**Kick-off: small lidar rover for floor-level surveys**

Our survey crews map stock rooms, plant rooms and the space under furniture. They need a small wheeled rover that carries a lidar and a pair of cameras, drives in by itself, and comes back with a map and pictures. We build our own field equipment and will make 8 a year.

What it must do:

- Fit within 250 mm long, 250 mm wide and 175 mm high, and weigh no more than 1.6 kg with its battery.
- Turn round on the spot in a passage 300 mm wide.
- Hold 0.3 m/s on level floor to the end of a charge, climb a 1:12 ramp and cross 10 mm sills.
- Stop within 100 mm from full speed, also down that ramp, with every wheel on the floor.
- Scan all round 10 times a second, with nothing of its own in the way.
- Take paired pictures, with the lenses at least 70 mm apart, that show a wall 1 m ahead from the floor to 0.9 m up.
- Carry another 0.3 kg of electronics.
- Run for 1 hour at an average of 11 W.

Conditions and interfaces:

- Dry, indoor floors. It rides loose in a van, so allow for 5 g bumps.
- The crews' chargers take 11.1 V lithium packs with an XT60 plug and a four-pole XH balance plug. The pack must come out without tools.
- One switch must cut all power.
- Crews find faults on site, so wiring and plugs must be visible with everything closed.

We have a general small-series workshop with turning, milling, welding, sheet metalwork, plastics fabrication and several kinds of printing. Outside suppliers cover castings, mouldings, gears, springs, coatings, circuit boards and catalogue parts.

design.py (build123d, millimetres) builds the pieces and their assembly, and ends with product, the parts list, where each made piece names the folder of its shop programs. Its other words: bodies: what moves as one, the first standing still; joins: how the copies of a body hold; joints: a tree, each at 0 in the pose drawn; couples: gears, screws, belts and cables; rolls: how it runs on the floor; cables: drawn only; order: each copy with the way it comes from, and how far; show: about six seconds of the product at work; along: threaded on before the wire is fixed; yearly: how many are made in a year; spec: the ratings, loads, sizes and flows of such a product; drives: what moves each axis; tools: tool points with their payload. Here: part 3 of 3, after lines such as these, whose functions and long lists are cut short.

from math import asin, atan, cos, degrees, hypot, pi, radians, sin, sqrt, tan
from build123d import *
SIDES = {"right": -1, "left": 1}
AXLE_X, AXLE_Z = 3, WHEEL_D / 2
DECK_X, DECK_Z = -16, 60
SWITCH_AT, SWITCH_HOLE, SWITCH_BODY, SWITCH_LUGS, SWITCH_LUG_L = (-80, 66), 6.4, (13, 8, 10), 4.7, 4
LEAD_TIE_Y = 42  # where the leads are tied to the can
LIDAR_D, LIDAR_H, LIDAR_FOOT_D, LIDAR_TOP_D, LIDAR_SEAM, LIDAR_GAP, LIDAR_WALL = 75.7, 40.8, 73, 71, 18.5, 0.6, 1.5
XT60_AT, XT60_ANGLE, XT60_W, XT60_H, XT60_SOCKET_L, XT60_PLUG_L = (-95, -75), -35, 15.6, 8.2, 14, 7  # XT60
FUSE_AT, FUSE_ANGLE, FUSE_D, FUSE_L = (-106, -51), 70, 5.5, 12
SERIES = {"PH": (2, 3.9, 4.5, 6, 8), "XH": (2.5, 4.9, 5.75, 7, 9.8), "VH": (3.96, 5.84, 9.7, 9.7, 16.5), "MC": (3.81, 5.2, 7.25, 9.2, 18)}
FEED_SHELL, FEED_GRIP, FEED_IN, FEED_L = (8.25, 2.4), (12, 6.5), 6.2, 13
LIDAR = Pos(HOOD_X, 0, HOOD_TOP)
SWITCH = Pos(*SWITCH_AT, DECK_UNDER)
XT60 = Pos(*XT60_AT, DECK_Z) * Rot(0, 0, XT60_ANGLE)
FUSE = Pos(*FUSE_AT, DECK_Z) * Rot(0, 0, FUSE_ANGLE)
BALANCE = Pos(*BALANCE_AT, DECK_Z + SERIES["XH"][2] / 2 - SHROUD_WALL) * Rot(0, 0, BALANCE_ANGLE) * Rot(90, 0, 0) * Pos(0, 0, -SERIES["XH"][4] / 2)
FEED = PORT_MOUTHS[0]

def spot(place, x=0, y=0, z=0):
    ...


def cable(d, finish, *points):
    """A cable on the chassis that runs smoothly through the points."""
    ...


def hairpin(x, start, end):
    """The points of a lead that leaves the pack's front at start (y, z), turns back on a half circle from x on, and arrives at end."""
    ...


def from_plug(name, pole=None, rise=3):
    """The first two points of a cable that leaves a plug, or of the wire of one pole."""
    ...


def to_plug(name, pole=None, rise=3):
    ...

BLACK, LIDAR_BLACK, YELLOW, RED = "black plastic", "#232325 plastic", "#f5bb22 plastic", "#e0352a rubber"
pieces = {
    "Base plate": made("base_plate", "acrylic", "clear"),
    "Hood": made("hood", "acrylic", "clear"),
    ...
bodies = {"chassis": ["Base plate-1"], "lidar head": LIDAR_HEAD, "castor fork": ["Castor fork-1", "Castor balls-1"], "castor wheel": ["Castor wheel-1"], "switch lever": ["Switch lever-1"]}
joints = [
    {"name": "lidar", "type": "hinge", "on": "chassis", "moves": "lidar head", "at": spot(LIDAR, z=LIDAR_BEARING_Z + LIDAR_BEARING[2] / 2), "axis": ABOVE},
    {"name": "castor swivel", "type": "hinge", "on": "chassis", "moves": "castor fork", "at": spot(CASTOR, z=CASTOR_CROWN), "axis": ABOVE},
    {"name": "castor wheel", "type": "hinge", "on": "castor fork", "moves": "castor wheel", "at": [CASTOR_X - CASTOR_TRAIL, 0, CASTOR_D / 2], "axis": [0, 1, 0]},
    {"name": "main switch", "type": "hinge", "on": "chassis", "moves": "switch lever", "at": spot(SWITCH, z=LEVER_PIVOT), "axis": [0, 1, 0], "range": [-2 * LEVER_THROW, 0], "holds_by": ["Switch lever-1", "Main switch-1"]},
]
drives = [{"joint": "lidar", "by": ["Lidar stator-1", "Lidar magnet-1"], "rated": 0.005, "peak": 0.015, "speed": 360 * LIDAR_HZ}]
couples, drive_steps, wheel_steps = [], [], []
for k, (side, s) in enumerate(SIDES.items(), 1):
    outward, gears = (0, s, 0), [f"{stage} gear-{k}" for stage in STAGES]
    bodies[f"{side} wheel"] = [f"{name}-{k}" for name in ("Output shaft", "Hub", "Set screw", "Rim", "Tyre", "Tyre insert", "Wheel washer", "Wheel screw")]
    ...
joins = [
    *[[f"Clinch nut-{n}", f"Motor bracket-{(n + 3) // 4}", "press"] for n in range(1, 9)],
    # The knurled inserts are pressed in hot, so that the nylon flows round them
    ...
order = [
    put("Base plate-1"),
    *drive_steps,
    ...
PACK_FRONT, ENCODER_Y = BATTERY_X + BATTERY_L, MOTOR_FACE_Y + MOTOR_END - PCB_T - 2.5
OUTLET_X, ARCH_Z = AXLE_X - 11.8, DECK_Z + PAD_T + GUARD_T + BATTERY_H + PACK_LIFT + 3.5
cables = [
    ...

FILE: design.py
    cable(3.4, "black rubber", *hairpin(37, (-50.5, 80), (-71.5, 62)), (22, -72.9, 62), (0, -72.9, 63), (-36, -72.9, 62), (-50, -73, 62), (-63, -75, 62), (-75, -80, 63), spot(XT60, 13, 3.6, XT60_H / 2), spot(XT60, 10, 3.6, XT60_H / 2)),
    cable(3, RED, *hairpin(31, (-63, 89), (-72.9, 70.5)), (20, -73, 75), (0, -73, 85), (-20, -73, 89.5), (-38, -73, 85), (-51, -74, 77), (-58, -80, 71), (-65, -88.5, 64.5), spot(BALANCE, z=SERIES["XH"][4] + 3), spot(BALANCE, z=SERIES["XH"][4])),
    # XT60 to the lead fuse, and on under the controller to the power board, two cores, all inside the base's outline
    cable(3.4, "light grey rubber", spot(XT60, -11, 0, XT60_H / 2), spot(XT60, -12, 0, XT60_H / 2), (-107.7, -63.5, 63.5), spot(FUSE, -FUSE_L / 2 - 1, 0, FUSE_D / 2), spot(FUSE, -FUSE_L / 2, 0, FUSE_D / 2)),
    cable(3.4, "light grey rubber", spot(FUSE, FUSE_L / 2, 0, FUSE_D / 2), spot(FUSE, FUSE_L / 2 + 4, 0, FUSE_D / 2), (-97.5, -34.5, 62.5), (-86, -31.5, 62), (-50, -31.5, 62), (-25, -32, 62), (-3, -32, 62.5), (7, -32, 67), (11, -32, 77), (11, -32, 90),
          (7.5, -30, 99), (0, -26.5, 102.5), (-7.5, -23, 99.5), *to_plug("pack", rise=1.5)),
    # main switch, out and back round the rear of the left wheel notch
    *[cable(1.8, RED, *[spot(SWITCH, s * SWITCH_LUGS / 2, 0, -SWITCH_BODY[2] - SWITCH_LUG_L - drop) for drop in (0, 2)], (-78.5 + 1.8 * s, 68.5 - 0.4 * s, 34.5), (-74.5 + s, 73 - s, 32.5), (-68 + s, 79 - s, 36.5), (-63.5 + s, 83.5 + s, 48), (-63 + s, 84 + s, 60), (-60 + s, 77 + s, 72), (-44, 62 + s, 82),
            (-22 + 2 * s, 47, 95), (-12 + 3.5 * s, 34, 99.5), (-11 + 4 * s, 24, 98), *to_plug("switch", 2 + s, 2)) for s in (-1, 1)],
    # motor rail
    *[cable(1.8, finish, *from_plug("rail", start, 1.5), (-24.7, y, 96), (-29.5, 0.9 * y - 0.3, 98), (-34.5, 0.7 * y - 0.8, 95.5), (-39, 0.5 * y - 1.4, 91), *to_plug("bridges", end)) for finish, start, end, y in ((RED, 1, 2, 5.5), ("black rubber", 4, 1, -5.9))],
    # motor pairs and encoder leads, tied to the can, led round the rear of each wheel notch and arched over the pack's way out
    *[cable(1.4, finish, (OUTLET_X, s * (ENCODER_Y + n), AXLE_Z + 3), (AXLE_X - 17 + n, s * (22 + n), 35.5 + n), (AXLE_X - 15, s * 33, 34.3 + n), (AXLE_X - 12.9, s * LEAD_TIE_Y, 33.9 + n), (AXLE_X - 15, s * 52, 35 + n), (-28 + n, s * (72 + n), 41 + n), (-43, s * (82 + n), 48),
            (-49, s * (83 + n), 60), (-50 + n, s * 82, 76), (-48 + n, s * 79, 96), (-47 + n, s * 70, ARCH_Z), (-46 + n, s * 48, ARCH_Z), (-42 + n, s * 33, 101), (-38.5 + n, s * (22 - n), 94), (-40 + n, s * (14.5 - 2.2 * n), 90.5), *to_plug(f"{side} motor", 1.5 - s * n / 1.5))
      for side, s in SIDES.items() for n, finish in ((-0.75, "black rubber"), (0.75, "#5a1c1c rubber"))],
    *[cable(2, "#e6cf5a rubber", (OUTLET_X, s * ENCODER_Y, AXLE_Z - 3), (AXLE_X - 16.5, s * 19, 29.5), (AXLE_X - 19.8, s * 26, 30), (AXLE_X - 17, s * 34.5, 31), (AXLE_X - 13.2, s * LEAD_TIE_Y, 31.3), (AXLE_X - 16, s * 52, 31.5), (-37, s * 75, 36), (-50, s * 83, 45), (-55, s * 83, 60), (-55, s * 82, 76),
            (-52, s * 80, 96), (-51, s * 70, ARCH_Z), (-55, s * 50, ARCH_Z), (-67, s * 41.5, 101), (-77.5, s * 40, 92), *to_plug(f"{side} encoder")) for side, s in SIDES.items()],
    # 5 V to the controller and to the computer, two cores each
    cable(2.4, "#7a2228 rubber", *from_plug("logic"), (4, 24.5, 92), (-1, 29, 94.5), (-9, 31.5, 93.5), (-22, 31.5, 92), (-38, 32, 92), (-50, 36, 95), (-57, 38.5, 95), (-62, 39.7, 91.5), *to_plug("supply")),
    cable(3, "black rubber", *from_plug("computer"), (21.5, 12.5, 93), (25, 17.5, 97), (30, 25, 96.5), (37, 36, 91), (45, 54, 84), (51, 67, 85), (56, 73, 86), (62.5, 74.5, 86.5), (69, 71.5, 87), spot(FEED, z=FEED_L + 2), spot(FEED, z=FEED_L)),
    # lidar, five cores
    cable(3.4, "black rubber", spot(LIDAR, -LIDAR_FOOT_D / 2 - 5, 0, 4.5), (-47, -1, 117), (-56, -6, 112), (-67, -11, 105.5), (-84, -16, 102.5), (-94, -23, 101), (-97.5, -31.5, 98), (-97, -38, 91.5), *to_plug("lidar", rise=3)),
    # serial link to the computer, three cores, with a service loop
    cable(2.4, "#d8d2c4 rubber", *from_plug("link"), (-61, -40, 92), (-52, -41, 96), (-40, -45, 98), (-28, -46, 101), (10, -46, 106), (28, -52, 107), (38, -55, 107), (45, -51.5, 106), (46.5, -43, 104), (42, -32, 101), (37, -21, 101.5), (39.5, -14, 105), *to_plug("computer link")),
]

product = {
    "name": "Lidar rover",
    "yearly": 8,
    "pieces": pieces,
    "bodies": bodies,
    "joins": joins,
    "joints": joints,
    "couples": couples,
    "drives": drives,
    "rolls": {"along": [1, 0, 0], "wheels": [["right wheel", "Tyre-1"], ["left wheel", "Tyre-2"], ["castor wheel", "Castor wheel-1"]]},
    "tools": [{"on": "Base plate-1", "at": [-20, 55, DECK_Z], "payload_kg": 0.3}],
    "cables": cables,
    "order": order,
    "show": [
        {"move": {"lidar": 720}, "seconds": 1, "steady": True},
        {"move": {"roll": 300, "lidar": 2160}, "seconds": 2},
        {"move": {"castor swivel": 180, "roll": 270, "lidar": 2880}, "seconds": 1},
        {"move": {"roll": 0, "lidar": 4320}, "seconds": 2},
    ],
    "spec": {"grams": 1450, "size": [223, 220, 154], "volts": 11.1, "watts": 11, "run_hours": 1},
}
